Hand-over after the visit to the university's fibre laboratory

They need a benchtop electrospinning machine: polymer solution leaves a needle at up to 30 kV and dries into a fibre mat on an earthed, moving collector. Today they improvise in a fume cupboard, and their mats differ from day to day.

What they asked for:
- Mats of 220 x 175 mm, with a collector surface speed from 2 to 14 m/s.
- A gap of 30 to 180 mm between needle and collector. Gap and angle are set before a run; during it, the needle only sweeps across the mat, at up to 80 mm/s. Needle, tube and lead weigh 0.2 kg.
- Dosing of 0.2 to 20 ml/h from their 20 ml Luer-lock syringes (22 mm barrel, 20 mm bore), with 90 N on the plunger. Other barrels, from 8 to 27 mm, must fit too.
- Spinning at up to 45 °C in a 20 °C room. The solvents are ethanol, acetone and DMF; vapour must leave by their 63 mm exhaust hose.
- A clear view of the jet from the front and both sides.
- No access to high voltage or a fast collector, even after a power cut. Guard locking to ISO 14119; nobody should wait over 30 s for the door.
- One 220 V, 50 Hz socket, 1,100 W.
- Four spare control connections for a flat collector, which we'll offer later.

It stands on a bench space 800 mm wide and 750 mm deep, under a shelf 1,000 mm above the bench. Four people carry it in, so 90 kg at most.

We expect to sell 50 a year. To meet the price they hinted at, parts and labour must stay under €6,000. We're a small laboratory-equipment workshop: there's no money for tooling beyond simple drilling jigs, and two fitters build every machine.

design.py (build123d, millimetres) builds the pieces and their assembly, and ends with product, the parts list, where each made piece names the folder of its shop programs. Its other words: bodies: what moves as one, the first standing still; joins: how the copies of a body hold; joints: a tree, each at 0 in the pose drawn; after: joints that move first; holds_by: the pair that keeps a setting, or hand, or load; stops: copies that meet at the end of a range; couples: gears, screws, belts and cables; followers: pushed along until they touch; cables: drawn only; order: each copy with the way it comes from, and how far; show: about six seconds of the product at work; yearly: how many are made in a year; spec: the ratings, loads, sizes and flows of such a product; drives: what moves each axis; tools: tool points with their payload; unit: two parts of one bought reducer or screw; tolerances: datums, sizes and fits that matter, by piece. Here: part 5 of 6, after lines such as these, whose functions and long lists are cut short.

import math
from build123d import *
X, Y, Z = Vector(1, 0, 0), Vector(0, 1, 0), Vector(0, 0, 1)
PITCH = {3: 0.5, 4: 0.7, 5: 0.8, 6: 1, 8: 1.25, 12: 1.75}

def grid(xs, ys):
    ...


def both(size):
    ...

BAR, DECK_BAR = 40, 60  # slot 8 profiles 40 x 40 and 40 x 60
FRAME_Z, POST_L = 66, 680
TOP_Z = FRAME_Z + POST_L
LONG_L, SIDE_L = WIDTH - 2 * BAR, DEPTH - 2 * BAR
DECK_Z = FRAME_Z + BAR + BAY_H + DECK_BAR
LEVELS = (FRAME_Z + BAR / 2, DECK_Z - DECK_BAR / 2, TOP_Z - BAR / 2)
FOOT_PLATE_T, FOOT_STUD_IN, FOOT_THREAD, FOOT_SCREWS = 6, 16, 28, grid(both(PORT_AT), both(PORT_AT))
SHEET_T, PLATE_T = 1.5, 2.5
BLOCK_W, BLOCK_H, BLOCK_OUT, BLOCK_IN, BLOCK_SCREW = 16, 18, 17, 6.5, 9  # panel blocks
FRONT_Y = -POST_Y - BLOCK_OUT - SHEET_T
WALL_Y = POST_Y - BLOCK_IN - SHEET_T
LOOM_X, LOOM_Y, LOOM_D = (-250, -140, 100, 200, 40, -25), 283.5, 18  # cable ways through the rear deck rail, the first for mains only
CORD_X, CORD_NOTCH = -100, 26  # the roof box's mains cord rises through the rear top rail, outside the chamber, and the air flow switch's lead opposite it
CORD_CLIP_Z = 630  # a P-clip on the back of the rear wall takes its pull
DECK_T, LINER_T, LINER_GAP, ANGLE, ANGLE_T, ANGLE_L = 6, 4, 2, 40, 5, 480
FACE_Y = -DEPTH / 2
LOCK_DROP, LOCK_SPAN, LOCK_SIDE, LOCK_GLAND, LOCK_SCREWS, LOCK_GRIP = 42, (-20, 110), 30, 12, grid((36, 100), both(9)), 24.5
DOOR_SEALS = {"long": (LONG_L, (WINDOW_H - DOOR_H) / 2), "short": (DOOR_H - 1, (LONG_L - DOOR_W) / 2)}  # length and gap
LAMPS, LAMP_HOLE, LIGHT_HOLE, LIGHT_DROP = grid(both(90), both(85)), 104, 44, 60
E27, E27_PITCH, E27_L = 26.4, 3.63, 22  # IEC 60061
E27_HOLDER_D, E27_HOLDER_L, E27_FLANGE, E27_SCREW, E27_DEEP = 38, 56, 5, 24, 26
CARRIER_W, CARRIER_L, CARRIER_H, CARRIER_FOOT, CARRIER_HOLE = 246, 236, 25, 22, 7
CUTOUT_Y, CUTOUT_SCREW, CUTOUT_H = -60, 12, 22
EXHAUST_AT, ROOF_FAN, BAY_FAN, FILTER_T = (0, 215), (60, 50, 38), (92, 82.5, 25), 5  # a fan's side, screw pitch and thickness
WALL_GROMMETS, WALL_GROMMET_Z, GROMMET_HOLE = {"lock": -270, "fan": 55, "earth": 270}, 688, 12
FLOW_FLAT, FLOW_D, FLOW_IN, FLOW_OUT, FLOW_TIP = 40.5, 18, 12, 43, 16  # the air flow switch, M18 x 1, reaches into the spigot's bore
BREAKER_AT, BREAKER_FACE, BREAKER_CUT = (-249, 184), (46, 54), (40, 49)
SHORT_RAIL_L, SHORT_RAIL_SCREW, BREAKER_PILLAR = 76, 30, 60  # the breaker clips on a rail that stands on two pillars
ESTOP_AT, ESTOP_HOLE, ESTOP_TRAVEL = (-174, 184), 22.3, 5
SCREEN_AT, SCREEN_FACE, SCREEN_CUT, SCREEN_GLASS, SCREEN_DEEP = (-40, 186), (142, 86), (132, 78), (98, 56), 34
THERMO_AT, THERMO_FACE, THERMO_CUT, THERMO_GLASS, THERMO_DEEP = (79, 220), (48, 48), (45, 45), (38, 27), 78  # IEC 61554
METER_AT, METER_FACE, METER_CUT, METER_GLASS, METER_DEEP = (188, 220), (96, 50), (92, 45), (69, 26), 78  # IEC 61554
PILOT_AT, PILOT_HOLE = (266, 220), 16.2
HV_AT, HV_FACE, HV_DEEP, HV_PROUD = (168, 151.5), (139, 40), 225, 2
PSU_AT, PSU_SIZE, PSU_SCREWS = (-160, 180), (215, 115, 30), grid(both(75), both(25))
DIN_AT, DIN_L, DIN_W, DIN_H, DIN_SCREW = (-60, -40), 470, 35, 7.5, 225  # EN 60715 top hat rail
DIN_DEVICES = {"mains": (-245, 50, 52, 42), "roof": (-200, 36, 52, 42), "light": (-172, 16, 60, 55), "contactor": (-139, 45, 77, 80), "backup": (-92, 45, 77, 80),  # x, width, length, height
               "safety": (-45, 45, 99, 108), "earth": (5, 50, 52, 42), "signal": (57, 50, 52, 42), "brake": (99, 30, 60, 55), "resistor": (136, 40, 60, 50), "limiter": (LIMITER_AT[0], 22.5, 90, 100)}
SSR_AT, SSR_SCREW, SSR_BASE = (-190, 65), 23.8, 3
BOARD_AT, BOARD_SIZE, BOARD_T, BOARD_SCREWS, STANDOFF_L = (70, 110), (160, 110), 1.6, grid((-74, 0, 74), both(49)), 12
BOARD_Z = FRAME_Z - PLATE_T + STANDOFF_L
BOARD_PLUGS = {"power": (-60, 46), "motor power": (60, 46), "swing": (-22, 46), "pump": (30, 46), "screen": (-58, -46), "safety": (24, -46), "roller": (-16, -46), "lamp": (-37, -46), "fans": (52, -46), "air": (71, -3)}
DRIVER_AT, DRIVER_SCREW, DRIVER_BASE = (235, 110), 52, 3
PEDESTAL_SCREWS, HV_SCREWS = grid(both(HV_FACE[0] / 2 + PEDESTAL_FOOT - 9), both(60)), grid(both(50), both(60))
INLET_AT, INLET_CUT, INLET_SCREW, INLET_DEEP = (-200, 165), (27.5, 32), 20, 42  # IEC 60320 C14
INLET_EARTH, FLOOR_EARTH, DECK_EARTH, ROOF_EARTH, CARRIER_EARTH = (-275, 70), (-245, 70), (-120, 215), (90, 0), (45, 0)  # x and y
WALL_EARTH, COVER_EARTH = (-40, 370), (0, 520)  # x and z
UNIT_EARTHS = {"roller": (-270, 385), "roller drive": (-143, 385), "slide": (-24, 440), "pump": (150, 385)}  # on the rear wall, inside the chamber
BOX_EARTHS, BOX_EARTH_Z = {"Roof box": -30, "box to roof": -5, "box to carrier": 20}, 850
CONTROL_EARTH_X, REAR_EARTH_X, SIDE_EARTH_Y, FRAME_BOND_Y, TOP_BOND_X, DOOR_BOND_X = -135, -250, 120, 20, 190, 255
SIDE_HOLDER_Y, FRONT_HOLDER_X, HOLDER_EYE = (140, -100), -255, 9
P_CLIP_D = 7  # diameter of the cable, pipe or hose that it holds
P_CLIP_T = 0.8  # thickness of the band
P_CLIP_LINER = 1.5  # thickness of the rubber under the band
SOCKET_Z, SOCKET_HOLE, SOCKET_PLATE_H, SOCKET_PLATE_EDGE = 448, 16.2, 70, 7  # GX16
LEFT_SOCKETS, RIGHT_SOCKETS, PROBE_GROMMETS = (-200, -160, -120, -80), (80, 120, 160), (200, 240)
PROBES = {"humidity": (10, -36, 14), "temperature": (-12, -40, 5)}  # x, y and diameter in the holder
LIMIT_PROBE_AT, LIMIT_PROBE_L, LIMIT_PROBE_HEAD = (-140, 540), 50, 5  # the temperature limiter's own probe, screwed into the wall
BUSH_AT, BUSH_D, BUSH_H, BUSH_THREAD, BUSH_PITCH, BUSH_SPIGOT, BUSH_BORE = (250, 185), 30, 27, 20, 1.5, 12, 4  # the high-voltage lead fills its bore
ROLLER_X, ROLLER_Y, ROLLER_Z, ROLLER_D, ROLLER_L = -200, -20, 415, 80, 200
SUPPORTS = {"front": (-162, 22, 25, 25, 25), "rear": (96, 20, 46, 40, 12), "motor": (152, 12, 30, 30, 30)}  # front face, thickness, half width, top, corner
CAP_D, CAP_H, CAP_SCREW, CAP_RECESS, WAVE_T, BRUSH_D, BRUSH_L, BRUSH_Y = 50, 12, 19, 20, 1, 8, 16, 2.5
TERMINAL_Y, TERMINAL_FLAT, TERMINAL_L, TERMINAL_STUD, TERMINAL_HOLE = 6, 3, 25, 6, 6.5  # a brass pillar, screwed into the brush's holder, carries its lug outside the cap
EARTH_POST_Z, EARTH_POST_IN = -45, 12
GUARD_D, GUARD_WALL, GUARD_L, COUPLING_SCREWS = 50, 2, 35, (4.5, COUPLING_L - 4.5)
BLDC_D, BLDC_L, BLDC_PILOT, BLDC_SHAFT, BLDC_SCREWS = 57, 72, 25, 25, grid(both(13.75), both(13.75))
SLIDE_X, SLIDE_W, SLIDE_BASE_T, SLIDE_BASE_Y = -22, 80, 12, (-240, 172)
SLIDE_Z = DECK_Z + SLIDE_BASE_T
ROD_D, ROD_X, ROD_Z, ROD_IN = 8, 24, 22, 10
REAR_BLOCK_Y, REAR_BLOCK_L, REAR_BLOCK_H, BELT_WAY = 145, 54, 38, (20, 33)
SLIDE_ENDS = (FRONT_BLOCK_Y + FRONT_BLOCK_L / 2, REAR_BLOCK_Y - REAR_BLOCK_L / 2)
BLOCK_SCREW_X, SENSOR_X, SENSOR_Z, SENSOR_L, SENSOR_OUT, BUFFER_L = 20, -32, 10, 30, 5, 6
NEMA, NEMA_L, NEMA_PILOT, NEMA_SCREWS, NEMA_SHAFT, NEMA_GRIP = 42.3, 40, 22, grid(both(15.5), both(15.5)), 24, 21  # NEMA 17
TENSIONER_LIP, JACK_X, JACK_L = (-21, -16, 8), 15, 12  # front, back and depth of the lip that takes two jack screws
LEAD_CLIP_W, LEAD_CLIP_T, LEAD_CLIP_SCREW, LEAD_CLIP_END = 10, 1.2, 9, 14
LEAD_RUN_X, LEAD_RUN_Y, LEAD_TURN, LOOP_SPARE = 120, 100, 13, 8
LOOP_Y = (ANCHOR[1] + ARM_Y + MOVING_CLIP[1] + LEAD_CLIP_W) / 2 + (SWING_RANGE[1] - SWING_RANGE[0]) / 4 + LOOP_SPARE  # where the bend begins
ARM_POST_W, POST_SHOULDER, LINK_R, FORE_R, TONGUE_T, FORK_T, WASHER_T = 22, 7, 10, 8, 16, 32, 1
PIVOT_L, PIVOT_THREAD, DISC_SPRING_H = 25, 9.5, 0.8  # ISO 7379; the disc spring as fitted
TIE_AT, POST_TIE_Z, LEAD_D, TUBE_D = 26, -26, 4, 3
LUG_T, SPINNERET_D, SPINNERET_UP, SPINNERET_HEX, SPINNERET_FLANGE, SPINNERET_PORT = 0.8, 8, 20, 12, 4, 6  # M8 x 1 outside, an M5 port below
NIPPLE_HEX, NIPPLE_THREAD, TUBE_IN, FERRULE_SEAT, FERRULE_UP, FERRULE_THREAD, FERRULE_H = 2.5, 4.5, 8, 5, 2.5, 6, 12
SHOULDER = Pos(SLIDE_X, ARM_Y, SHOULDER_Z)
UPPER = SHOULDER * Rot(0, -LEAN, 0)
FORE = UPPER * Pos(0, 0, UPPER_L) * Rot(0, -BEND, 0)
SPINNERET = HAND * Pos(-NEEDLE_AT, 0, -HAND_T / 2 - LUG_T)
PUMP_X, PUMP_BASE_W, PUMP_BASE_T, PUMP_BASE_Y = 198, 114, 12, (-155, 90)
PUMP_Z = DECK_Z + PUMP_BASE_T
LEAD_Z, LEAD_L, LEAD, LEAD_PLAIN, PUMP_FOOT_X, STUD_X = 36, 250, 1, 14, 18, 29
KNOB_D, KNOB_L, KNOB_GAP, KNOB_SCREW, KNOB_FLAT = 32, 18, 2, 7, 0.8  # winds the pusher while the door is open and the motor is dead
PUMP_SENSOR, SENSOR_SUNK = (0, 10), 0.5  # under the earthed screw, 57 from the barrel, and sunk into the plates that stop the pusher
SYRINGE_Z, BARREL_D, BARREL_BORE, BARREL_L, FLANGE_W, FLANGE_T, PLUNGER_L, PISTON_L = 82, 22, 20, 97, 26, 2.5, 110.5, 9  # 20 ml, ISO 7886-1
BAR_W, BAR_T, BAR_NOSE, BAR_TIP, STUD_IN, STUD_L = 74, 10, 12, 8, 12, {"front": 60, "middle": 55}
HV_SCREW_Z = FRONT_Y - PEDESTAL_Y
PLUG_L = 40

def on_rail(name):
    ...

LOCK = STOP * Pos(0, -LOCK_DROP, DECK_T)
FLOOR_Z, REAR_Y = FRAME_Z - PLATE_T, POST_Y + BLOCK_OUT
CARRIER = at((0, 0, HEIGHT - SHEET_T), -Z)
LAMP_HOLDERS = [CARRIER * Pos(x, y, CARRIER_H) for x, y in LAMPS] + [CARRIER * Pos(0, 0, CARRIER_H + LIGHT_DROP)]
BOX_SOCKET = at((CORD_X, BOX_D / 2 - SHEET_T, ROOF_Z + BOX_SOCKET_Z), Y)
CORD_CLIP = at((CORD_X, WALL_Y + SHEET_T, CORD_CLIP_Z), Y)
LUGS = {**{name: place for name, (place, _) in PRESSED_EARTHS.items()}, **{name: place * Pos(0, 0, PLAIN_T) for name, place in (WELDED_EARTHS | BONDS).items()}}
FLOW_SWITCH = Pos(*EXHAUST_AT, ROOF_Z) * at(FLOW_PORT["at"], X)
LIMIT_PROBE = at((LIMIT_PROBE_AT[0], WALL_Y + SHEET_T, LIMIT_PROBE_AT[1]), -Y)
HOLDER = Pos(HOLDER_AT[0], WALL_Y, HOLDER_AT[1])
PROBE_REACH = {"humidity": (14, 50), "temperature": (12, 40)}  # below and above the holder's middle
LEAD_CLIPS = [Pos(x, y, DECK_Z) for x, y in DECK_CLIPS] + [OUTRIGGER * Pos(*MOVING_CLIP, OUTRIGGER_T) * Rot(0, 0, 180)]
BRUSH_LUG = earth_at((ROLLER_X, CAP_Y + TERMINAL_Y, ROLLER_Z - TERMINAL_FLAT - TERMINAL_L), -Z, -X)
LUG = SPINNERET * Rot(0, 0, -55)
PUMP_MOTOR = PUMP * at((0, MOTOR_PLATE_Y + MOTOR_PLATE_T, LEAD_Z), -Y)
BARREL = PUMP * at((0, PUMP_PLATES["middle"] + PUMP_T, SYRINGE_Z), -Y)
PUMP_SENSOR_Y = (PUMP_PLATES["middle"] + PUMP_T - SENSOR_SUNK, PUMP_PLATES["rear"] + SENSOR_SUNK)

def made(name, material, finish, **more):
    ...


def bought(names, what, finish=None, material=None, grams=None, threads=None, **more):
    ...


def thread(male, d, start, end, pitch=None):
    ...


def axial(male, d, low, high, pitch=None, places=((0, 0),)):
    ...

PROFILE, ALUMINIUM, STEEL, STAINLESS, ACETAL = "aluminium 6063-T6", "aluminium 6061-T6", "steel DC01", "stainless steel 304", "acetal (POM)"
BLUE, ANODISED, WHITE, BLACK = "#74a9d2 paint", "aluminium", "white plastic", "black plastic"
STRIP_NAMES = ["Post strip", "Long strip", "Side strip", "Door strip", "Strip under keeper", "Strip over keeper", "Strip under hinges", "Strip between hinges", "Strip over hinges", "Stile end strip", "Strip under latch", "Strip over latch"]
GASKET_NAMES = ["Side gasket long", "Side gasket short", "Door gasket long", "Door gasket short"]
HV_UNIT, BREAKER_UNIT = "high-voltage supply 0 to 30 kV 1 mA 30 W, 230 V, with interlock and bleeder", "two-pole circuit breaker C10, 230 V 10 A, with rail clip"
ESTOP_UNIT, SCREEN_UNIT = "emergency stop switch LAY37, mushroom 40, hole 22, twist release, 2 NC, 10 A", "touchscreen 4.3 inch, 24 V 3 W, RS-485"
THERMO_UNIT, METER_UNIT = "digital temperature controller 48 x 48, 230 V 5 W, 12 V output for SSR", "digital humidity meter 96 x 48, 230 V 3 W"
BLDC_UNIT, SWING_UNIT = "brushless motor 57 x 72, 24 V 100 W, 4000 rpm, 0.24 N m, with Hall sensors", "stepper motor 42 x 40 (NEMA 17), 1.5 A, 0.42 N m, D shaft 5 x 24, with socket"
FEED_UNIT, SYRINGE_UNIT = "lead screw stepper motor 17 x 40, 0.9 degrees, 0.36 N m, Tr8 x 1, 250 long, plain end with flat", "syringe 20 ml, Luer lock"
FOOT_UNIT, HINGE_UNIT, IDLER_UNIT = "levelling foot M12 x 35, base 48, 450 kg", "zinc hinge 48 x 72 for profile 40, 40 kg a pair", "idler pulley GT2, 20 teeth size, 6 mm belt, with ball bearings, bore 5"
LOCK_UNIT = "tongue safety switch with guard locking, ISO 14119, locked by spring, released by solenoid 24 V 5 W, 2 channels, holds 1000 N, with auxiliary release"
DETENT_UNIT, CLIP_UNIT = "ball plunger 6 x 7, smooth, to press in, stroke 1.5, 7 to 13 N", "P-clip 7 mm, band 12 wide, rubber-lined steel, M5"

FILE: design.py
PIECES = {name: entry for group in [
    *[made(name, PROFILE, ANODISED) for name in ("Post", "Long rail", "Rear top rail", "Side rail", "Front deck rail", "Rear deck rail", "Side deck rail", "Door stile", "Door rail", "Deck angle", "Coupling guard")],
    *[made(name, "PVC", BLACK, flexible=True) for name in STRIP_NAMES],
    *[made(name, "rubber EPDM", "black rubber") for name in GASKET_NAMES],
    *[made(name, STEEL, BLUE) for name in ("Roof box", "Control panel", "Left panel", "Right panel", "Rear panel", "Rear cover")],
    *[made(name, "aluminium 5052-H32", BLUE) for name in ("Floor", "Roof")],
    made("Pump motor plate", "aluminium 5052-H32", "aluminium"),
    *[made(name, "galvanised steel DX51D", "zinc steel") for name in ("Lamp carrier", "Supply pedestal")],
    *[made(name, STAINLESS, "stainless steel") for name in ("Rear wall", "Left socket plate", "Right socket plate")],
    *[made(name, ALUMINIUM, "aluminium") for name in ("Door stop", "Exhaust spigot", "Roller base", "Motor bracket", "Roller disc", "Slide base", "Front block", "Rear block", "Tensioner", "Carriage", "Belt clamp")],
    *[made(name, ALUMINIUM, "black paint") for name in ("Latch saddle", "Latch keeper")],
    *[made(name, "mild steel S235", "black paint") for name in ("Foot plate", "Latch bolt")],
    *[made(name, ACETAL, WHITE) for name in ("Probe holder", "Front support", "Rear support", "Arm post", "Upper arm", "Forearm", "Hand", "Pusher")],
    *[made(name, ACETAL, WHITE) for name in ("Pump base", "Pump front plate", "Pump middle plate", "Pump rear plate", "Clamp bar", "Plunger retainer", "Flange retainer")],
    *[made(name, "stainless steel 303", "stainless steel") for name in ("Roller shaft", "Pump rod")],
    made("Spinneret body", "stainless steel 316", "stainless steel"),
    made("Roller tube", STAINLESS, "polished stainless steel"),
    made("Brush cap", "phenolic laminate", "#e4e2a8 plastic"),
    made("Deck liner", "PP", WHITE),
    made("Lead bush", "PTFE", WHITE, threads=axial(True, BUSH_THREAD, -BUSH_SPIGOT, -LINER_T, BUSH_PITCH)),
    made("Deck", ALUMINIUM, ANODISED, threads=axial(False, BUSH_THREAD, 0, DECK_T, BUSH_PITCH, [BUSH_AT])),
    made("Pump spacer", ACETAL, WHITE),
    made("Controller board", "FR4", "green"),
    made("Bearing sleeve", "stainless steel 303", "stainless steel"),
    made("Outrigger", ACETAL, WHITE),
    *[made(f"Door lip seal {name}", "rubber EPDM", "black rubber") for name in DOOR_SEALS],

    bought("Frame bolt, Door bolt", "ISO7380 M8x20"), bought("Frame lock washer, Door lock washer", "toothed lock washer M8, DIN 6798", "zinc steel", "spring steel", 0.7),
    bought("Foot plate screw", "thread-forming screw M6 x 20, button head, DIN 7500", "zinc steel", "case-hardening steel", 5, axial(True, 6, 0, -20, -PITCH[6])),
    bought("Panel screw, Floor screw, Roof screw, Angle screw, Latch screw, Bonding screw", "ISO7380 M5x12", "stainless steel"),
    bought("Hinge screw", "ISO7380 M5x12", "blackened steel"),
    bought("Wall screw, Breaker rail screw", "ISO7380 M5x8", "stainless steel"), bought("Door stop screw", "ISO7380 M5x16"), bought("Idler screw", "ISO7380 M5x25"),
    bought("Power supply screw, Rail screw, Pedestal screw, Box screw", "ISO7380 M4x6"), bought("Socket plate screw", "ISO7380 M4x6", "stainless steel"),
    bought("Bay screw, High-voltage supply screw", "ISO7380 M4x8"),
    bought("Lamp screw", "ISO7380 M4x10"), bought("Probe holder screw", "ISO7380 M4x12"), bought("Bay fan screw", "ISO7380 M4x35"),
    bought("Board screw, Cut-out screw, Brush lug screw", "ISO7380 M3x6"), bought("Lead nut screw", "ISO7380 M3x10"), bought("Inlet screw", "ISO10642 M3x8"),
    bought("Keeper screw", "ISO4762 M5x12", "blackened steel"), bought("Roller unit screw", "ISO4762 M5x20"), bought("Unit screw, Support screw", "ISO4762 M5x25"), bought("Roof fan screw", "ISO4762 M4x55"), bought("Guard lock screw", "ISO4762 M4x30"),
    bought("Tensioner screw", "ISO4762 M4x16"), bought("Roller motor screw", "ISO4762 M4x20"), bought("Guide rod screw", "ISO4762 M4x25", "blackened steel"),
    bought("Pump motor screw", "ISO4762 M3x8"), bought("Jack screw", f"ISO4762 M3x{JACK_L}"), bought("Cap screw", "ISO4762 M3x35", "blackened steel"), bought("Swing motor screw, Sleeve screw", "ISO4762 M3x25"), bought("Belt clamp screw", "ISO4762 M3x35"),
    bought("Deck screw, Actuator screw", "ISO10642 M5x12"), bought("Block screw, Arm post screw", "ISO10642 M5x20"), bought("Pump base screw", "ISO7380 M4x20"),
    bought("Probe set screw, Coupling set screw, Knob set screw", "ISO4026 M4x8"), bought("Pulley set screw", "ISO4026 M3x5"),  # those of coupling and pulley bear on flats, and go in with thread lock
    bought("Inlet nut, Cut-out nut", "ISO4032 M3"), bought("Carrier nut, Cord clip nut", "ISO4032 M5"), bought("Bay fan nut", "ISO10511 M4"), bought("Earth nut, Pump rod nut", "ISO4032 M5", "brass"),
    bought("Foot nut", "ISO4032 M12"), bought("Spinneret nut, Swing switch nut, Pump switch nut, Limiter probe nut", "ISO4035 M8x1"),
    bought("Pivot nut", "DIN466 M5", "stainless steel"),
    bought("Unit washer, Support washer, Pump rod washer, Carrier washer", "ISO7089 M5"), bought("Sleeve washer", "ISO7089 M3"), bought("Roller unit spring washer, Support spring washer", "DIN137 M5"),
    bought("Ball plunger body", DETENT_UNIT, "stainless steel", "stainless steel 303", 0.6), bought("Ball plunger ball", DETENT_UNIT, "steel", "hardened steel", 0.5),
    bought("Pivot washer", "large or penny washer ISO7093 M5, 15 x 1, zinc steel", "zinc steel", "mild steel", 1.2),
    bought("Bonding washer", "serrated earthing washer M5, 15 x 1, for anodised profile", "stainless steel", "stainless spring steel", 1.2),  # its teeth face the profile
    bought("Pivot disc spring", "disc spring DIN 2093 A, 12.5 x 6.2 x 0.7, 660 N", "dark grey steel", "spring steel 51CrV4", 0.5),
    bought("Panel earth stud, Breaker stud, Carrier stud", "weld stud M5 x 12, ISO 13918 PT, steel 4.8, copper plated", "copper plated steel", "mild steel S235", 1.6, axial(True, 5, 2, 12)),
    bought("Floor clinch nut, Box clinch nut, Carrier clinch nut", "CLINCH M4"), bought("Standoff", "STANDOFF M3x12"), bought("Earth stud", "STUD M5x16"),
    # What is pressed into the stainless rear wall is the hardened kind made for such sheet: nuts of type SP, studs of type FH4.
    bought("Wall clinch nut", "CLINCH M4", "stainless steel", "hardened stainless steel"), bought("Wall earth stud, Cord clip stud", "STUD M5x16", "stainless steel", "hardened stainless steel"),
    bought("Latch pin", "ISO2338 3x8"), bought("Support dowel", "ISO2338 4x12"), bought("Switch target pin", "grooved pin 10 x 50, steel, ISO 8740", "steel", "mild steel", 31),
    # The solution is live, so what fastens the syringe is nylon; all other metal of the pump is earthed, or over 50 away.
    *[bought(name, f"nylon threaded rod M4 x {length}", "light grey plastic", "pa6", 0.7, axial(True, 4, 0, -length)) for name, length in zip(("Long clamp stud", "Short clamp stud"), STUD_L.values())],
    bought("Clamp nut", "nylon knurled nut M4, 16 across", "light grey plastic", "pa6", 1, axial(False, 4, 0, 9.2)), bought("Retainer screw", "nylon button head screw M3 x 10", WHITE, "pa6", 0.1, axial(True, 3, 0, -10)),
    bought("Flange retainer screw", "nylon button head screw M3 x 12", WHITE, "pa6", 0.1, axial(True, 3, 0, -12)), bought("Flange spacer", "nylon spacer sleeve 3.2 x 6 x 3", WHITE, "pa6", 0.1),
    bought("Lead clip", "nylon P-clip 4 mm, 10 wide, M4", WHITE, "pa6", 0.5),
    *[bought(name, f"nylon button head screw M4 x {length}", WHITE, "pa6", 0.2, axial(True, 4, 0, -length)) for name, length in (("Lead clip screw", 12), ("Outrigger screw", 10))],
    bought("Breaker pillar", "hexagon standoff M5 x 60, female-female, 8 across flats", "zinc steel", "mild steel", 22, axial(False, 5, 0, 13) + axial(False, 5, BREAKER_PILLAR, BREAKER_PILLAR - 13)),
    bought("Light pillar", "male-female hexagon standoff M4 x 60 + 8, 7 across flats", "zinc steel", "mild steel", 20, axial(True, 4, 0, -8) + axial(False, 4, LIGHT_DROP, LIGHT_DROP - 8)),
    bought("Bearing inner ring, Bearing outer ring", "BEARING 6000"),  # 2RS, clearance C3
    bought("Floor nut, Roof nut, Angle nut, Hinge nut, Latch nut, Keeper nut, Door stop nut, Actuator nut, Bonding nut", "hammer nut for profile 40, slot 8, M5, steel", "zinc steel", "mild steel", 5.1, axial(False, 5, 2.2, -5)),
    bought("Panel block", "panel fixing block, wedge clip for slot 8, M5", "zinc", "zinc", 32, [thread(False, 5, (-BLOCK_IN, BLOCK_SCREW, 0), (BLOCK_OUT, BLOCK_SCREW, 0))]),
    bought("End cap", "end cap for profile 40 x 40, with ribbed peg", BLACK, "pa6", 7), bought("Cable holder", "cable holder that snaps into slot 8, eye 10", BLACK, "pa6", 2),
    bought("Deck seal", "neutral silicone sealant, bead 1 x 6", "clear", "silicone", 15), bought("Wall seal", "neutral silicone sealant, bead 1 x 1.5", "clear", "silicone", 4),
    bought("Liner sleeve", "spacer sleeve 5.3 x 8 x 4", "stainless steel", STAINLESS, 0.9), bought("Earth lock washer", "toothed lock washer M5, DIN 6798", "zinc steel", "spring steel", 0.2),
    bought("Loom sleeve", "snap-in cable sleeve 18 x 60, nylon", BLACK, "pa6", 4), bought("Cord sleeve", "snap-in cable sleeve 18 x 40, nylon", BLACK, "pa6", 3),
    bought("Cord clip band", CLIP_UNIT, "zinc steel", "zinc steel", 4.7), bought("Cord clip liner", CLIP_UNIT, "black rubber", "rubber", 0.8, flexible=True),
    bought("Foot stud", FOOT_UNIT, "zinc steel", "mild steel", 70, axial(True, 12, 47, FRAME_Z + FOOT_STUD_IN)), bought("Foot base", FOOT_UNIT, "#3a3a3e plastic", "pa6", 40),
    bought("Side pane", "toughened glass pane 536 x 396 x 5", "clear", "glass", 2650), bought("Door pane", "toughened glass pane 550 x 312 x 5", "clear", "glass", 2145),
    bought("Hinge post leaf, Hinge door leaf", HINGE_UNIT, "black paint", "zinc", 70),
    bought("Guard lock", LOCK_UNIT, BLACK, "pa6", 230), bought("Guard lock bolt", LOCK_UNIT, "steel", "hardened steel", 2),
    bought("Lock actuator", "tongue actuator for the guard lock, rubber-mounted, base 44 x 20", "stainless steel", STAINLESS, 30), bought("Release plug", "rubber blanking grommet 12", "#74a9d2 rubber", "rubber", 1),
    bought("Power supply", "enclosed power supply 24 V 200 W, 8.8 A, 215 x 115 x 30", "aluminium", "aluminium", 660, axial(False, 4, 0, 5, places=PSU_SCREWS)),
    bought("Mounting rail", f"top hat rail 35 x 7.5, {DIN_L} long", "zinc steel", "mild steel", 165), bought("Breaker rail, Limiter rail", f"top hat rail 35 x 7.5, {SHORT_RAIL_L} long", "zinc steel", "mild steel", 27),
    bought("Earth terminals", "earth terminal block 14 way, with rail clip", "#9db82a plastic", "pa6", 90),
    bought("Mains terminals", "terminal block 7 way, 230 V 20 A, with rail clip", "grey plastic", "pa6", 70), bought("Option terminals", "terminal block 14 way, 24 V 6 A, with rail clip", "grey plastic", "pa6", 70),
    bought("Roof terminals", "terminal block 5 way, 230 V 20 A, with rail clip", "grey plastic", "pa6", 50), bought("Light relay", "relay 230 V 6 A, coil 24 V 0.5 W, with rail clip", "grey plastic", "pa6", 45),
    bought("Contactor", "contactor 4 pole 9 A with mirror contact, coil 24 V 2.4 W, with rail clip", "grey plastic", "pa6", 360),
    bought("Safety relay", "safety relay for guard locking, 24 V 3 W, two channels, feedback loop, 3 instant contacts, unlock input, solenoid output delayed 20 s, with rail clip", "yellow plastic", "pa6", 300),
    bought("Temperature limiter", "safety temperature limiter EN 14597 for Pt100, set to 55 C, latching, manual reset, 24 V 3 W, relay 3 A, with rail clip", "grey plastic", "pa6", 160),
    bought("Limiter probe", "screw-in Pt100 temperature sensor M8 x 1, 4 x 50, with face seal", "stainless steel", STAINLESS, 14, axial(True, 8, 0, 10, 1)),
    bought("Braking relay", "relay with 3 changeover contacts 16 A, coil 24 V 1.2 W, with rail clip", "grey plastic", "pa6", 110), bought("Braking resistor", "braking resistor 3 x 1.8 ohm, 3 x 25 W, with rail clip", "aluminium", "aluminium", 140),
    bought("Heater relay", "solid state relay 25 A, 24 to 380 V AC, control 3 to 32 V DC", WHITE, "pa6", 105),
    bought("Roller driver", "brushless motor driver 24 V 15 A, with current limit and braking", "black paint", "aluminium", 220),
    bought("Earth lug", "ring terminal M5, for one wire of 1.5 to 2.5 mm2", "tin", "copper", 2), bought("Lead lug", "ring terminal M8, insulated", "red plastic", "copper", 2),
    bought("High-voltage supply", HV_UNIT, "#b9bcb8 paint", "aluminium", 2200, [thread(False, 4, (x, -HV_FACE[1] / 2, HV_SCREW_Z - y), (x, 8 - HV_FACE[1] / 2, HV_SCREW_Z - y)) for x, y in HV_SCREWS]),
    bought("High-voltage readout", HV_UNIT, "#1d7a36 plastic", "pc", 1), bought("High-voltage rocker", HV_UNIT, BLACK, "pa6", 4), bought("High-voltage key", HV_UNIT, BLACK, "pa6", 0.2),
    bought("Breaker", BREAKER_UNIT, WHITE, "pa6", 200), bought("Breaker toggle", BREAKER_UNIT, "#2a68b0 plastic", "pa6", 4), bought("Breaker bezel", "panel clip frame for a two-module device", BLACK, "pa6", 8),
    bought("Stop button body", ESTOP_UNIT, "chrome", "pa6", 14, axial(True, 22, -13, 0, 1.5)), bought("Stop button head", ESTOP_UNIT, "#e0503c plastic", "pa6", 14),
    bought("Stop button nut", ESTOP_UNIT, "grey plastic", "pa6", 4, axial(False, 22, 0, 6, 1.5)), bought("Stop button contacts", ESTOP_UNIT, "grey plastic", "pa6", 28),
    bought("Stop button disc", "yellow legend disc 60 mm", "#d9cf2e plastic", "abs", 3),
    bought("Touchscreen", SCREEN_UNIT, "#2c2d30 plastic", "abs", 260), bought("Touchscreen glass", SCREEN_UNIT, "#b4d8f2 plastic", "glass", 20), bought("Touchscreen clip", "panel clip frame 132 x 78", BLACK, "pa6", 15),
    bought("Temperature controller", THERMO_UNIT, "#8b8f90 plastic", "abs", 140), bought("Temperature readout", THERMO_UNIT, "#3a2420 plastic", "pc", 2), bought("Temperature controller clip", "panel clip frame 45 x 45", WHITE, "pa6", 6),
    bought("Humidity meter", METER_UNIT, "#d4d2cc plastic", "abs", 220), bought("Humidity readout", METER_UNIT, "#43282a plastic", "pc", 3), bought("Humidity meter key", METER_UNIT, BLACK, "abs", 0.2), bought("Humidity meter clip", "panel clip frame 92 x 45", WHITE, "pa6", 9),
    bought("Warning lamp", "domed red LED pilot light 19, M16 x 1, 230 V 1 W", "#6e1018 plastic", "pc", 14, axial(True, 16, -34, 0, 1)),
    bought("Warning lamp nut, Socket nut, Box socket nut", "panel nut M16 x 1", "nickel", "brass", 2.4, axial(False, 16, 0, 3, 1)),
    bought("Mains inlet", "IEC appliance inlet C14, 10 A, with fuse and filter, screwed", BLACK, "pa6", 50),
    bought("Bay fan", "axial fan 92 x 92 x 25, 24 V 2.9 W, 87 m3/h", BLACK, "pbt", 85), bought("Roof fan", "axial fan 60 x 60 x 38, 24 V 9 W, 85 m3/h, 180 Pa, brushless, with speed signal", BLACK, "pbt", 130),
    bought("Air flow switch", "air flow sensor M18 x 1, calorimetric, 24 V 1.5 W PNP, set to 2.2 m/s", "nickel", "brass", 70, axial(True, FLOW_D, -FLOW_IN, FLOW_OUT, 1)),
    bought("Air flow switch nut", "panel nut M18 x 1", "nickel", "brass", 7, axial(False, FLOW_D, 0, 4, 1)),
    bought("Fan filter", "fan guard 60 x 60 with filter mat", BLACK, "pa6", 12),
    bought("Socket", "GX aviation connector, 16 mm panel socket, 8 pins, 125 V, 5 A", "nickel", "zinc", 12, axial(True, 16, 0, 11.5, 1)),
    bought("Plug", "GX aviation connector, 16 mm cable plug, 8 pins, keyed, 125 V, 5 A", "nickel", "zinc", 18, axial(False, 16, 6, 11.5, 1)),
    bought("Box socket", "mains connector M12 K, 4 + PE, panel socket M16, 630 V, 12 A", "nickel", "zinc", 16, axial(True, 16, 0, 11.5, 1)),
    bought("Box plug", "mains connector M12 K, 4 + PE, cable plug with cord grip, keyed, 630 V, 12 A", "nickel", "zinc", 30, axial(False, 16, 6, 11.5, 1)),
    bought("Probe grommet", "rubber sealing grommet 12 x 3", "black rubber", "rubber", 1), bought("Wall grommet", "rubber sealing grommet 12 x 4", "black rubber", "rubber", 1), bought("Lock grommet", "rubber sealing grommet 12 x 5", "black rubber", "rubber", 1),
    bought("Humidity probe", "humidity probe 14 x 64, 0 to 10 V", "#7d8794 plastic", "abs", 20), bought("Temperature probe", "Pt100 temperature sensor 5 x 52", "stainless steel", STAINLESS, 8),
    bought("Heat lamp", "infrared heat lamp R125 E27, hard glass, splash-proof, 230 V 175 W", "clear", "glass", 130, axial(True, E27, 4, E27_L, E27_PITCH)),
    bought("Chamber lamp", "reflector lamp bulb R80 E27, 230 V 40 W", "opal white", "glass", 45, axial(True, E27, 4, E27_L, E27_PITCH)),
    bought("Lamp holder", "ceramic lamp holder E27 with flange, 250 V 4 A, T250", "white ceramic", "steatite ceramic", 110, axial(False, E27, E27_HOLDER_L - E27_DEEP + E27_L, E27_HOLDER_L - E27_DEEP, E27_PITCH)),
    bought("Thermal cut-out", "bimetal thermal cut-out, 110 C, opens when hot, manual reset, 250 V 10 A", "white ceramic", "steatite ceramic", 6),
    bought("Bearing wave washer", "wave washer 21 x 25.5 for bearing 6000, free height 2.5", "steel", "spring steel", 0.4, flexible=True),
    bought("Earth brush", "sprung carbon earthing brush in brass holder 8 x 16, with M3 terminal thread", "brass", "brass", 5, [thread(False, 3, *[(0, y, TERMINAL_Y - BRUSH_Y) for y in (TERMINAL_FLAT, -BRUSH_D / 2)])]),
    bought("Brush terminal", "male-female hexagon standoff M3 x 25 + 6, 5 across flats", "nickel", "brass", 4.5, axial(True, 3, 0, -TERMINAL_STUD) + axial(False, 3, TERMINAL_L, TERMINAL_L - 8)),
    bought("Brush lug", "ring terminal M3, 0.5 to 1 mm2", "tin", "copper", 0.6), bought("Brush lock washer", "toothed lock washer M3, DIN 6798", "zinc steel", "spring steel", 0.1),
    bought("Earth post", "binding post M6, black", "#3c3c3a plastic", "brass", 16, axial(True, 6, -EARTH_POST_IN, 0)),
    bought("Coupling", "insulating Oldham coupling 25 x 28, bores 8, 3 N m", "aluminium", "aluminium", 30, [thread(False, 4, (4, 0, z), (12.5, 0, z)) for z in COUPLING_SCREWS]),
    bought("Roller motor", BLDC_UNIT, "black paint", "steel", 915, axial(False, 4, 0, -9, places=BLDC_SCREWS)), bought("Roller motor shaft", BLDC_UNIT, "steel", "steel", 34),
    bought("Guide rod", "hardened ground shaft 8 h6 x 350, one end tapped M4", "chrome", "hardened shaft steel", 137, axial(False, 4, 0, 14)),
    bought("Buffer", "rubber buffer ring 8 x 13 x 6", "black rubber", "rubber", 0.6),
    bought("Swing home switch, Pump home switch", "inductive proximity sensor M8 x 1, 30 long, 24 V PNP, range 3 on steel and aluminium alike", "nickel", "brass", 9, axial(True, 8, -SENSOR_L, 0, 1)),
    bought("Swing motor", SWING_UNIT, "black paint", "steel", 271, axial(False, 3, 0, -5, places=NEMA_SCREWS)), bought("Swing motor shaft", SWING_UNIT, "steel", "steel", 9),
    bought("Pulley", "timing pulley GT2, 20 teeth, 6 mm belt, bore 5", "aluminium", "aluminium", 6, [thread(False, 3, (2.5, 0, 3.5), (8, 0, 3.5))]),
    bought("Timing belt", "timing belt GT2, 2 mm pitch, 6 wide, open, 778 long", "black rubber", "rubber", 5.5, flexible=True),
    bought("Idler wheel, Idler hub", IDLER_UNIT, "aluminium", "aluminium", 2.5), bought("Idler spacer", "spacer sleeve 5.2 x 7.8 x 7.2", "aluminium", "aluminium", 0.5),
    bought("Carriage bush, Pusher bush", "sintered bronze bush 8 x 12 x 12", "brass", "sintered bronze", 5), bought("Lead screw bush", "sintered bronze bush 8 x 12 x 10", "brass", "sintered bronze", 4),
    bought("Pivot screw", "shoulder screw 6 x 25, M5, ISO 7379, stainless", "stainless steel", STAINLESS, 9.3, axial(True, 5, -PIVOT_L - PIVOT_THREAD, -PIVOT_L - 2.4)),
    bought("Friction washer", "rubberised cork friction washer 6.3 x 16 x 1.2", "cork", "cork", 0.2),  # drawn as squeezed; a pair holds 2.7 N m
    bought("Forearm cable tie, Post cable tie", "cable tie 2.5 x 100", WHITE, "pa6", 0.2, flexible=True),
    bought("Ferrule nut", "compression nut M8 x 1, for 3 mm tube", WHITE, "pvdf", 1.2, axial(False, SPINNERET_D, 0, FERRULE_THREAD + FERRULE_UP, 1)), bought("Ferrule", "ferrule for 3 mm tube, 60 degrees", WHITE, "ptfe", 0.1),
    bought("Luer nipple", "male Luer lock to M5, with PTFE face seal, 20 bar", "stainless steel", "stainless steel 316", 3.5, axial(True, 5, 0, NIPPLE_THREAD)),
    bought("Needle", "blunt needle 0.8 bore, Luer lock hub", "stainless steel", STAINLESS, 1.5),
    bought("Feed knob", "fluted knob 32 x 18, bore 8, tapped M4 for a set screw", BLACK, "bakelite", 18, [thread(False, 4, (ROD_D / 2, 0, KNOB_SCREW), (KNOB_D / 2, 0, KNOB_SCREW))]),
    bought("Pump motor", FEED_UNIT, "dark grey paint", "steel", 255, axial(False, 3, 0, -5, places=NEMA_SCREWS)),
    bought("Pump lead screw", FEED_UNIT, "steel", STAINLESS, 104, axial(True, 8, 3, LEAD_L - LEAD_PLAIN, LEAD)), bought("Pump lead nut", FEED_UNIT, "brass", "brass", 14, axial(False, 8, -10, 5, LEAD)),
    bought("Syringe barrel", SYRINGE_UNIT, "clear", "pp", 7),
    bought("Syringe plunger", SYRINGE_UNIT, WHITE, "pp", 4), bought("Syringe piston", SYRINGE_UNIT, "#3c4c84 rubber", "rubber FKM", 2),
    bought("Luer adapter", "female Luer lock with ferrule, for 3 mm tube, 20 bar", "#58b8b0 plastic", "pp", 1.5),
] for name, entry in group.items()}


# ================================================================ cables
# Mains, 220 V 50 Hz, 5 A: inlet, breaker, terminals; from there the 24 V supply, both panel instruments and the contactors.
# Two contactors in series, each fed on its rear row and left by its front row, switch live, neutral and two separate poles of 24 V.
# Behind both: the high-voltage supply with its warning lamp (0.3 A), the heat lamps through their relay and cut-out (3 A), the chamber lamp through its relay, and the power of every motor.
# Mains reaches the roof box by one sheathed cord with a plug, in a sleeve of its own and outside the chamber.
# 24 V logic, 1.5 A, from the supply: board, touchscreen, safety relay with the guard lock's solenoid, temperature limiter, and through the board end switches, air flow switch, both fans and the light relay.
# 24 V roller pole, 5 A: the roller driver; phases and Hall sensors go through the braking relay to socket 5.
# 24 V stepper pole, 2 A: the board's two drivers (1.5 A a phase, the pump's less for syringes below a 15 bore; swing by socket 6, pump by socket 7, each with its end switches), and the braking relay's coil.
# Stop button and guard lock (door shut, bolt shot) lie in the safety relay's two channels. It drops both contactors and the high-voltage supply's interlock, and watches the mirror contacts; the board's first relay resets it.
# The braking relay then falls, with or without mains, and lays the roller's phases on the resistor: time constant 3 s, 5 rpm after 20 s. No axis needs a holding brake.
# A spring locks the door, so it stays locked when the power fails. The touchscreen's door key closes the board's third relay on the safety relay's unlock input:
# the safety relay drops, counts 20 s from the closing of the mirror contacts, and only then feeds the lock's solenoid. The roof fan runs on.
# The roof fan runs whenever the breaker is in. The board's second relay, in series with the contactors' coils, closes once the air flow switch has proved 20 m3/h for 120 s (four changes of air), and opens when the flow falls.
# The temperature limiter has its own probe in the chamber, and its contact lies in the common return of both coils: at 55 C, or with a broken probe, it drops them until it is reset by hand.
# 0 to 30 kV, 1 mA: the red lead from the supply to the needle; the roller returns it through brush, brush terminal, earth post and the rear wall's studs.
# Earth, one wire to each lug and nut: from the inlet to its own stud in the floor; from the stud beside it to the earth terminals, and from there to both supplies, the frame's bottom and top, deck, every panel and the roof box.
# The rear wall's studs earth roller drive, slide and pump, the roof box's studs lamp carrier and roof, and a strap bonds the door.
# Sockets 1 to 4 end on the option terminals, for the flat collector that is sold separately.
# The cores of one circuit are mostly drawn as one cable, and the last of the cables is the PTFE feed tube
def wire(d, finish, *corners):
    """A fixed cable: straight runs between the corners, joined by round bends."""
    points = [Vector(corner) for corner in corners]
    ways = [(b - a).normalized() for a, b in zip(points, points[1:])]
    through = [(points[0], ways[0])]
    for corner, before, after in zip(points[1:], ways, ways[1:]):
        reach = max(3.6 * d * math.tan(math.radians(before.get_angle(after)) / 2), d)
        through += [(corner - before * reach, before), (corner + after * reach, after)]
    return {"d": d, "finish": finish, "through": [["frame", point, way] for point, way in through + [(points[-1], ways[-1])]]}


def raised(point, z):
    return (point[0], point[1], z)


def arch(d, finish, start, end, z):
    return wire(d, finish, start, raised(start, z), raised(end, z), end)


def rail_terminal(name, side, k=0):
    _, _, length, height = DIN_DEVICES[name]
    return tuple(on_rail(name).position + Vector(7 * k, side * (length / 2 - 7), height - 12))


POLES = {"live": -2.5, "neutral": -1.5, "roller": -0.5, "steppers": 0.5, "mirror": 1.5, "coil": 2.5}


def fed(pole):
    return rail_terminal("contactor", 1, POLES[pole])


def switched(pole):
    return rail_terminal("backup", -1, POLES[pole])


def supply_terminal(k):
    return (PSU_AT[0] + PSU_SIZE[0] / 2 - 8, PSU_AT[1] + 9.5 * k, FRAME_Z + 18)


def relay_terminal(sx, sy):
    return (SSR_AT[0] + 22 * sx, SSR_AT[1] + 13 * sy, FRAME_Z + 23)


def driver_terminal(k):
    return (DRIVER_AT[0] - 26, DRIVER_AT[1] + 7 * k, FRAME_Z + 16)


def board_plug(name, dx=0):
    return (BOARD_AT[0] + BOARD_PLUGS[name][0] + dx, BOARD_AT[1] + BOARD_PLUGS[name][1], BOARD_Z + BOARD_T)


def behind(place, deep, dx=0, dz=0):
    """The way into a terminal on an instrument's back."""
    x, y, z = place[0] + dx, FRONT_Y + deep, place[1] + dz
    return (x, y + 35, z), (x, y, z)


def to_panel(d, finish, start, z, *terminal):
    return wire(d, finish, start, raised(start, z), (terminal[0][0], terminal[0][1] + 50, z), *terminal)


def through_rail(loom, dx, dy, z, end):
    """From a terminal in the bay up through a sleeve in the rear deck rail."""
    x, y = LOOM_X[loom] + dx, LOOM_Y + dy
    return [end, raised(end, z), (x, y - 55, z), (x, y, z), (x, y, DECK_Z + 25)]


def to_socket(d, finish, start, z, loom, dx, dy, x):
    return wire(d, finish, *through_rail(loom, dx, dy, z, start), (x, WALL_Y + 10, SOCKET_Z - 45), (x, WALL_Y + 10, SOCKET_Z - 5))


def to_ceiling(name, start, z, dx, dy):
    """Up behind the rear wall, and into the chamber through a grommet of its own."""
    x, y = WALL_GROMMETS[name], LOOM_Y + 7
    return [*through_rail(4, dx, dy, z, start), (LOOM_X[4] + dx, y, 560), (x, y, 640), (x, y, WALL_GROMMET_Z), (x, WALL_Y - 25, WALL_GROMMET_Z)]


def from_box_socket(dx, dz):
    start = (BOX_SOCKET * Pos(0, 0, -12)).position + Vector(dx, 0, dz)
    return start, start - Y * 20


def into_plug(x, dx=0, dz=0):
    return (x + dx, WALL_Y - PLUG_L - 30, SOCKET_Z + dz), (x + dx, WALL_Y - PLUG_L, SOCKET_Z + dz)


def into_lug(name):
    return [(LUGS[name] * Pos(0, y, z)).position for y, z in ((42, 4.8), (24, 2.8))]


def between_lugs(first, second, *corners):
    return wire(3, EARTH, *into_lug(first)[::-1], *corners, *into_lug(second))


def earth_wire(side, k, z, *corners):
    start = rail_terminal("earth", side, k)
    return wire(3, EARTH, start, raised(start, z), *corners)


def lamp_terminal(k, way, pole):
    """On the side of a holder that looks along way."""
    return LAMP_HOLDERS[k].position + way * E27_HOLDER_D / 2 - Z * {"live": 14, "neutral": 24}[pole]


def on(body, place, point, way):
    """A point and a direction of a cable, given in a link's own frame."""
    start = (place * Pos(*point)).position
    return [body, start, ((place * Pos(Vector(point) + Vector(way))).position - start).normalized()]


def through_clip(body, k, way):
    """The lead goes in at one face of a clip and out at the other."""
    return [on(body, LEAD_CLIPS[k], (0, y * way, LEAD_CLIP_T + LEAD_D / 2), (0, way, 0)) for y in both(LEAD_CLIP_W / 2)]


MAINS, SIGNAL, EARTH, PALE, RED = "black rubber", "grey plastic", "#9db82a plastic", "white plastic", "red plastic"
LIVE, NEUTRAL = "#a0522d rubber", "#2a68b0 rubber"  # silicone, for the heat
HV_BACK = HV_DEEP - HV_PROUD
POLE_WIRES = {"live": (3, LIVE), "neutral": (3, NEUTRAL), "roller": (4, RED), "steppers": (4, RED), "mirror": (2, SIGNAL)}
CUTOUT_TABS = [(CARRIER * Pos(0, CUTOUT_Y + y, CARRIER_H + CUTOUT_H)).position for y in both(5)]
LAMP_CHAIN = [(0, 1, -Y), (1, 3, X), (3, 2, Y)]
CORD_END, CORD_HELD = (BOX_SOCKET * Pos(0, 0, PLUG_L)).position, (CORD_CLIP * Pos(0, 0, P_CLIP_T + P_CLIP_LINER + P_CLIP_D / 2)).position
DECK_RUN = DECK_Z + 3
EYE_X, EYE_Y = HOLDER_EYE - LONG_L / 2, FACE_Y + BAR + HOLDER_EYE
HUMIDITY_TOP, PT100_TOP = [(HOLDER * Pos(*PROBES[name][:2], PROBE_REACH[name][1])).position for name in PROBES]
SWING_SENSOR_X, PUMP_SENSOR_AT = SLIDE_X + SENSOR_X, (PUMP_X + PUMP_SENSOR[0], PUMP_Z + PUMP_SENSOR[1])
FLOW_END, LIMIT_PROBE_END = (FLOW_SWITCH * Pos(0, 0, FLOW_OUT)).position, (LIMIT_PROBE * Pos(0, 0, -LIMIT_PROBE_HEAD)).position
LOOP_LOW, LOOP_HIGH = [Vector(clip.position.X, LOOP_Y, clip.position.Z + LEAD_CLIP_T + LEAD_D / 2) for clip in LEAD_CLIPS[2:]]
LOOP_TIP = (LOOP_LOW + LOOP_HIGH) / 2 + Y * (LOOP_HIGH - LOOP_LOW).length / 2
POST_NECK = Vector(ROLLER_X, SUPPORTS["front"][0] - 4, ROLLER_Z + EARTH_POST_Z)
HERE = Location()

CABLES = [
    wire(7, MAINS, (INLET_AT[0], REAR_Y + SHEET_T - INLET_DEEP, INLET_AT[1]), (INLET_AT[0], 200, INLET_AT[1]), (BREAKER_AT[0] + 9, 80, BREAKER_AT[1] + 32), behind(BREAKER_AT, 60, 9, 32)[1]),
    wire(3, EARTH, (INLET_AT[0] - 9, REAR_Y + SHEET_T - INLET_DEEP, INLET_AT[1] + 9), (INLET_AT[0] - 9, 220, INLET_AT[1] + 9), (INLET_EARTH[0], 125, 130), *into_lug("inlet")),
    wire(7, MAINS, behind(BREAKER_AT, 60, -9, -32)[1], (BREAKER_AT[0] - 9, rail_terminal("mains", -1)[1], BREAKER_AT[1] - 32), rail_terminal("mains", -1, -1.86)),
    arch(6, MAINS, rail_terminal("mains", 1, -3), supply_terminal(3), 135),
    arch(3, LIVE, rail_terminal("mains", 1, 2), fed("live"), 165),
    arch(3, NEUTRAL, rail_terminal("mains", 1, 1), fed("neutral"), 172),
    arch(4, RED, supply_terminal(-1), fed("roller"), 185),
    arch(4, RED, supply_terminal(-2), fed("steppers"), 178),
    *[arch(d, finish, rail_terminal("contactor", -1, POLES[pole]), rail_terminal("backup", 1, POLES[pole]), 165) for pole, (d, finish) in POLE_WIRES.items()],

    to_panel(5, MAINS, rail_terminal("mains", -1, 1), 200, *behind(THERMO_AT, THERMO_DEEP, -14, -14)),
    to_panel(5, MAINS, rail_terminal("mains", -1, 3), 208, *behind(METER_AT, METER_DEEP, -14, -14)),
    wire(6, MAINS, switched("live"), raised(switched("live"), 222), (40, -20, 222), (HV_AT[0] - 50, 10, HV_AT[1]), behind(HV_AT, HV_BACK, -50)[1]),
    earth_wire(1, -3, 128, (-16, 22, 128), (FLOOR_EARTH[0], 22, 128), *into_lug("Floor")),
    arch(3, EARTH, rail_terminal("earth", 1, -2), supply_terminal(4), 140),
    earth_wire(1, -1, 118, (-10, 26, 118), (-280, 90, 118), *into_lug("frame")),
    earth_wire(1, 0, 150, (0, 36, 150), (-300, SIDE_EARTH_Y, 144), *into_lug("Left panel")),
    earth_wire(1, 1, 157, (10, 44, 157), (REAR_EARTH_X, 240, 144), *into_lug("Rear panel")),
    earth_wire(1, 2, 144, (300, SIDE_EARTH_Y, 144), *into_lug("Right panel")),
    earth_wire(1, 3, 290, *into_lug("Deck")),
    earth_wire(-1, -3, 144, (-16, -110, 144), (CONTROL_EARTH_X, -230, 144), *into_lug("Control panel")),
    earth_wire(-1, 3, 141, *behind(HV_AT, HV_BACK, -20, -10)),
    wire(3, EARTH, *through_rail(1, 0, 0, 228, rail_terminal("earth", -1, -1)), (LOOM_X[1] + 25, LOOM_Y, WALL_EARTH[1]), *into_lug("Rear wall")),
    wire(3, EARTH, *through_rail(5, 3.5, 0, 240, rail_terminal("earth", -1, 0)), (COVER_EARTH[0], REAR_Y - 7, 420), *into_lug("Rear cover")),
    arch(3, EARTH, rail_terminal("earth", -1, -2), rail_terminal("roof", -1, 0), 230),
    wire(3, EARTH, *from_box_socket(0, 3), (BOX_EARTHS["Roof box"], 130, 785), *into_lug("Roof box")),
    between_lugs("box to carrier", "Lamp carrier", (CARRIER_EARTH[0], 120, 808), (CARRIER_EARTH[0], 85, 850)),
    between_lugs("box to roof", "Roof", (20, 125, 775), (32, 18, 775)),
    wire(4, EARTH, *to_ceiling("earth", rail_terminal("earth", -1, 1), 243, 4, 0), (-EYE_X, 175, LEVELS[2]), (-EYE_X, SIDE_HOLDER_Y[1] - 20, LEVELS[2]), (TOP_BOND_X + 62, -225, LEVELS[2]), *into_lug("top rail")),
    between_lugs("Pump motor plate", "pump", (290, 130, DECK_RUN), (290, 245, DECK_RUN), (UNIT_EARTHS["pump"][0], 245, DECK_RUN)),
    between_lugs("roller base", "roller drive"),
    between_lugs("rear block", "slide", (-48, 215, 398)),
    {"d": 3, "finish": EARTH, "through": [on("frame", LUGS["strap"], (0, 24, 2.8), (0, 1, 0)), on("frame", LUGS["strap"], (0, 42, 40), (0, 0, 1)), on("frame", LUGS["strap"], (-21, 42, 72), (-1, 0, 0)),
                                          on("door", LUGS["door"], (0, 42, 40), (0, 0, -1)), on("door", LUGS["door"], (0, 24, 2.8), (0, -1, 0))]},
    wire(4, MAINS, switched("neutral"), raised(switched("neutral"), 252), (PILOT_AT[0], -170, 252), *behind(PILOT_AT, 34)),
    arch(3, LIVE, switched("live"), relay_terminal(-1, -1), 195),
    arch(3, LIVE, relay_terminal(-1, 1), rail_terminal("roof", -1, -2), 140),
    arch(3, NEUTRAL, switched("neutral"), rail_terminal("roof", -1, -1), 180),
    arch(3, LIVE, relay_terminal(-1, -1), rail_terminal("light", 1, -0.5), 145),
    arch(3, LIVE, rail_terminal("light", -1, 0.5), rail_terminal("roof", -1, 1), 140),
    arch(3, SIGNAL, board_plug("lamp"), rail_terminal("light", 1, 0.5), 208),
    to_panel(3, SIGNAL, relay_terminal(1, -1), 215, *behind(THERMO_AT, THERMO_DEEP, 0, -14)),
    wire(P_CLIP_D, MAINS, *through_rail(0, 0, 0, 235, rail_terminal("roof", 1, 0)), (LOOM_X[0], LOOM_Y, 510), CORD_HELD - Z * 25, CORD_HELD + Z * 20, (CORD_X, LOOM_Y, CORD_CLIP_Z + 60),
         (CORD_X, LOOM_Y, CORD_END.Z), CORD_END),
    wire(3, LIVE, *from_box_socket(3, 0), (-40, 115, 830), CUTOUT_TABS[0] - Z * 22, CUTOUT_TABS[0]),
    wire(3, LIVE, CUTOUT_TABS[1], CUTOUT_TABS[1] - Z * 15, (-30, 60, 836), lamp_terminal(0, X, "live") + X * 20, lamp_terminal(0, X, "live")),
    wire(3, NEUTRAL, *from_box_socket(-3, 0), lamp_terminal(0, Y, "neutral") + Y * 22, lamp_terminal(0, Y, "neutral")),
    *[wire(*POLE_WIRES[pole], lamp_terminal(a, way, pole), lamp_terminal(b, -way, pole)) for a, b, way in LAMP_CHAIN for pole in ("live", "neutral")],
    wire(3, MAINS, *from_box_socket(0, -3), (-60, 120, 780), lamp_terminal(4, Y, "live") + Y * 70, lamp_terminal(4, Y, "live")),
    wire(4, SIGNAL, *to_ceiling("fan", board_plug("fans"), 238, 0, -4), (WALL_GROMMETS["fan"], EXHAUST_AT[1], TOP_Z - 12), (ROOF_FAN[0] / 2, EXHAUST_AT[1], TOP_Z - 12)),
    wire(4, SIGNAL, *through_rail(2, 0.5, 5.5, 233, board_plug("air")), (-CORD_X, LOOM_Y + 5.5, 480), (-CORD_X, LOOM_Y, 530), (-CORD_X, LOOM_Y, FLOW_END.Z), (-CORD_X, FLOW_END.Y, FLOW_END.Z), FLOW_END),
    wire(5, SIGNAL, *to_ceiling("lock", rail_terminal("safety", 1, 0.5), 245, -4, 1), (EYE_X, 175, LEVELS[2]), (EYE_X, EYE_Y, LEVELS[2]), (FRONT_HOLDER_X + 16, EYE_Y, LEVELS[2]),
         *[(LOCK * Pos(LOCK_SPAN[1] + LOCK_GLAND + x, 0, LOCK_SIDE / 2)).position for x in (18, 0)]),
    wire(4, SIGNAL, board_plug("fans", 5), raised(board_plug("fans", 5), 150), (25, 235, 150), (25, REAR_Y - BAY_FAN[2], 146)),
    arch(5, SIGNAL, supply_terminal(0), board_plug("power"), 120),
    arch(4, SIGNAL, supply_terminal(-4), rail_terminal("safety", 1, 1.5), 200),
    arch(4, RED, switched("roller"), driver_terminal(-5), 214),
    arch(4, RED, switched("steppers"), board_plug("motor power"), 200),
    arch(2, SIGNAL, switched("steppers"), rail_terminal("brake", 1, -1.5), 190),
    arch(2, SIGNAL, rail_terminal("safety", 1, -0.5), fed("mirror"), 196),
    arch(2, SIGNAL, switched("mirror"), rail_terminal("safety", -1, -2.5), 188),
    arch(2, SIGNAL, rail_terminal("safety", 1, -1.5), fed("coil"), 192),
    arch(2, SIGNAL, rail_terminal("safety", 1, -2.5), rail_terminal("backup", 1, POLES["coil"]), 188),
    arch(2, SIGNAL, switched("coil"), rail_terminal("contactor", -1, POLES["coil"]), 172),
    arch(2, SIGNAL, rail_terminal("contactor", -1, POLES["coil"]), rail_terminal("limiter", 1, 1), 186),
    arch(4, SIGNAL, supply_terminal(-3), rail_terminal("limiter", 1, -1), 222),
    wire(3, PALE, *through_rail(5, -3.5, 0, 246, rail_terminal("limiter", -1, 0)), (LOOM_X[5] - 3.5, LOOM_Y + 7, 400), *[(LIMIT_PROBE_END.X, LOOM_Y + 7, LIMIT_PROBE_END.Z - z) for z in (40, 0)], LIMIT_PROBE_END),
    wire(3, SIGNAL, rail_terminal("safety", -1, 2.5), raised(rail_terminal("safety", -1, 2.5), 196), (HV_AT[0], -20, 196), *behind(HV_AT, HV_BACK, 0, 10)),
    to_panel(4, SIGNAL, rail_terminal("safety", -1, 0.5), 205, *behind(ESTOP_AT, 47, 6, 13)),
    arch(5, SIGNAL, rail_terminal("safety", 1, 2.5), board_plug("safety"), 190),
    to_panel(5, SIGNAL, board_plug("screen"), 185, *behind(SCREEN_AT, SCREEN_DEEP, 0, -14)),
    arch(4, SIGNAL, board_plug("roller"), driver_terminal(0), 115),
    arch(6, SIGNAL, driver_terminal(4), rail_terminal("brake", 1, -0.5), 170),
    arch(3, MAINS, rail_terminal("brake", 1, 1.5), rail_terminal("resistor", 1, 1), 135),
    to_socket(6, SIGNAL, rail_terminal("brake", -1, -1.5), 205, 2, -3.6, 0, RIGHT_SOCKETS[0]),
    to_socket(5, SIGNAL, board_plug("swing"), 215, 2, 3.6, 0, RIGHT_SOCKETS[1]),
    to_socket(5, SIGNAL, board_plug("pump"), 225, 3, -4, 0, RIGHT_SOCKETS[2]),
    *[to_socket(4, SIGNAL, rail_terminal("signal", 1, 2 * k - 3), 200 + 6 * k, 1, *spot, x) for k, (x, spot) in enumerate(zip(LEFT_SOCKETS, grid(both(3), both(3))))],
    wire(3, PALE, *behind(THERMO_AT, THERMO_DEEP, 14, 14)[::-1], (LOOM_X[3] + 2, 200, 234), (LOOM_X[3] + 2, LOOM_Y + 4, 234), (LOOM_X[3] + 2, LOOM_Y + 4, DECK_Z + 25), (PROBE_GROMMETS[0], LOOM_Y + 5, 400), (PROBE_GROMMETS[0], LOOM_Y + 5, SOCKET_Z),
         (PROBE_GROMMETS[0], WALL_Y - 25, SOCKET_Z), (PROBE_GROMMETS[0] + 2, PT100_TOP.Y, SOCKET_Z + 24), raised(tuple(PT100_TOP), SOCKET_Z + 24), PT100_TOP),
    wire(3, PALE, *behind(METER_AT, METER_DEEP, 14, 14)[::-1], (LOOM_X[3] + 4, 200, 240), (LOOM_X[3] + 4, LOOM_Y - 2, 240), (LOOM_X[3] + 4, LOOM_Y - 2, DECK_Z + 25), (PROBE_GROMMETS[1], LOOM_Y + 5, 400), (PROBE_GROMMETS[1], LOOM_Y + 5, SOCKET_Z),
         (PROBE_GROMMETS[1], WALL_Y - 14, SOCKET_Z), (PROBE_GROMMETS[1], WALL_Y - 14, SOCKET_Z + 38), raised(tuple(HUMIDITY_TOP), SOCKET_Z + 38), HUMIDITY_TOP),
    {"d": 2, "finish": PALE, "through": [on("frame", BRUSH_LUG, (0, 15, 2), (0, 1, 0)), on("frame", Pos(POST_NECK), (-22, -1, 8), (0, 0, -1)), on("frame", Pos(POST_NECK), (-15, 0, 1), (1, 0, 0)), on("frame", Pos(POST_NECK), (-3, 0, 1), (1, 0, 0))]},
    wire(3, EARTH, POST_NECK + (-6, 1, -2), POST_NECK + (-40, -4, -2), (ROLLER_X - 85, -150, DECK_RUN), (ROLLER_X - 85, 190, DECK_RUN), *into_lug("roller")),
    wire(7, "#9aa6b6 plastic", (ROLLER_X + BLDC_D / 2, 205, ROLLER_Z), (ROLLER_X + 55, 205, ROLLER_Z), (-95, 210, 345), (25, 205, SOCKET_Z), (RIGHT_SOCKETS[0], 205, SOCKET_Z), into_plug(RIGHT_SOCKETS[0])[1]),
    wire(5, SIGNAL, (SLIDE_X, REAR_BLOCK_Y + NEMA / 2 + 4, 410), (SLIDE_X, 190, 410), (50, 190, 345), (RIGHT_SOCKETS[1] - 5, 175, 380), *into_plug(RIGHT_SOCKETS[1])),
    wire(2.5, MAINS, (SWING_SENSOR_X, SLIDE_ENDS[1] - SENSOR_OUT + SENSOR_L, SLIDE_Z + SENSOR_Z), (SWING_SENSOR_X, 182, SLIDE_Z + SENSOR_Z), (50, 186, DECK_RUN), (RIGHT_SOCKETS[1], 178, 370), *into_plug(RIGHT_SOCKETS[1], 3, -2)),
    wire(2.5, MAINS, (SWING_SENSOR_X, SLIDE_ENDS[0] + SENSOR_OUT - SENSOR_L, SLIDE_Z + SENSOR_Z), (SWING_SENSOR_X, -249, SLIDE_Z + SENSOR_Z), (SWING_SENSOR_X - 20, -249, DECK_RUN), (SWING_SENSOR_X - 20, 192, DECK_RUN), (55, 192, DECK_RUN), (RIGHT_SOCKETS[1] + 4, 181, 370), *into_plug(RIGHT_SOCKETS[1], -3, -2)),
    wire(4, PALE, *[(PUMP_MOTOR * Pos(0, NEMA / 2 + up, 5.5 - NEMA_L)).position for up in (4, 28)], (165, 165, 405), *into_plug(RIGHT_SOCKETS[2])),
    wire(2.5, PALE, (PUMP_SENSOR_AT[0], PUMP_SENSOR_Y[1] + SENSOR_L, PUMP_SENSOR_AT[1]), (PUMP_SENSOR_AT[0], 140, PUMP_SENSOR_AT[1]), (170, 160, 400), *into_plug(RIGHT_SOCKETS[2], 3, -2)),
    wire(2.5, PALE, (PUMP_SENSOR_AT[0], PUMP_SENSOR_Y[0] - SENSOR_L, PUMP_SENSOR_AT[1]), (PUMP_SENSOR_AT[0], -124, PUMP_Z + 4), (PUMP_X + 66, -124, PUMP_Z + 4), (PUMP_X + 66, -50, DECK_RUN), (PUMP_X + 66, 120, DECK_RUN), (160, 155, 385), *into_plug(RIGHT_SOCKETS[2], -3, -2)),
    {"d": LEAD_D, "finish": "#d8506a rubber", "through": [
        *wire(LEAD_D, "", *behind(HV_AT, HV_BACK + 14, 45)[::-1], (*BUSH_AT, 200), (*BUSH_AT, DECK_Z + BUSH_H + 5))["through"],
        on("frame", HERE, (210, 195, 398), (-1, 0, 0)), on("frame", HERE, (132, 160, 355), (-0.6, -1, -0.9)), *through_clip("frame", 0, -1), *through_clip("frame", 1, -1),
        on("frame", LEAD_CLIPS[1], (-LEAD_TURN, -LEAD_CLIP_W / 2 - LEAD_TURN, LEAD_D / 2), (-1, 0, 0)), *through_clip("frame", 2, 1),
        on("frame", HERE, LOOP_LOW, Y), on("frame", HERE, LOOP_TIP, LOOP_HIGH - LOOP_LOW), on("carriage", HERE, LOOP_HIGH, -Y), *through_clip("carriage", 3, 1),
        *[on("carriage", SHOULDER, (x, 1.8, -39), (-1, 0, 0)) for x in (44, 26)], on("carriage", SHOULDER, (ARM_POST_W / 2 + 2.3, 1.8, POST_TIE_Z), (0, 0, 1)), on("upper arm", SHOULDER, (30, 0, 90), (0, 0, 1)), on("forearm", FORE, (FORE_R + 9, 0, -12), (-0.25, 0, 1)), on("forearm", FORE, (FORE_R + LEAD_D / 2 + 0.3, 0, TIE_AT), (0, 0, 1)),
        on("forearm", FORE, (11, -13, 62), (-0.2, -0.3, 1)), on("hand", LUG, (24, 0, -2), (-1, 0, 0))]},
    {"d": TUBE_D, "finish": "#dcecf8 plastic", "through": [
        on("frame", BARREL, (0, 0, BARREL_L + 26), (0, 0, 1)), on("frame", HERE, (170, -228, 392), (-1, 0.1, -0.4)),
        *[on("frame", Pos(95, -150, 376 - 3 * k) * Rot(0, 0, -90 * k), (0, -40, 0), (-1, 0, 0)) for k in range(5)],  # the loop is the slack for the swing
        on("carriage", SHOULDER, (46, -22, -40), (-1, 0.8, 0.1)), on("carriage", SHOULDER, (ARM_POST_W / 2 + 2.3, -2.2, POST_TIE_Z), (0, 0, 1)),
        on("upper arm", UPPER, (21, -19, 25), (-0.1, -0.3, 1)), on("upper arm", UPPER, (-10, -21, 85), (-0.4, 0, 1)), on("forearm", FORE, (14, -14, 45), (0.8, 0.1, 1)),
        on("hand", SPINNERET, (45, 0, 74), (-1, 0, 0)), on("hand", SPINNERET, (0, 0, SPINNERET_UP + 10), (0, 0, -1)), on("hand", SPINNERET, (0, 0, SPINNERET_UP - TUBE_IN), (0, 0, -1))]},
]


# ================================================================ order of assembly
def each(name, *numbers):
    """Copies of a piece: each("Post", 4) gives the first four, each("Post", 2, 3) the second to third."""
    first, last = (1, *numbers)[-2:] if numbers else (1, 1)
    return [f"{name}-{k}" for k in range(first, last + 1)]


def pick(name, *numbers):
    return [f"{name}-{k}" for k in numbers]


def put(copies, way=None, travel=40, **more):
    copies = [copies if copies[0] == "@" or copies[-1].isdigit() else copies + "-1"] if isinstance(copies, str) else copies
    return {"put": copies, **({"from": way, "travel": travel} if way is not None else {}), **more}


def group(name, *steps):
    return {"group": name, "steps": list(steps)}


def unit(*names):
    return [copy for name in names for copy in ([name + "-1"] if isinstance(name, str) else name)]
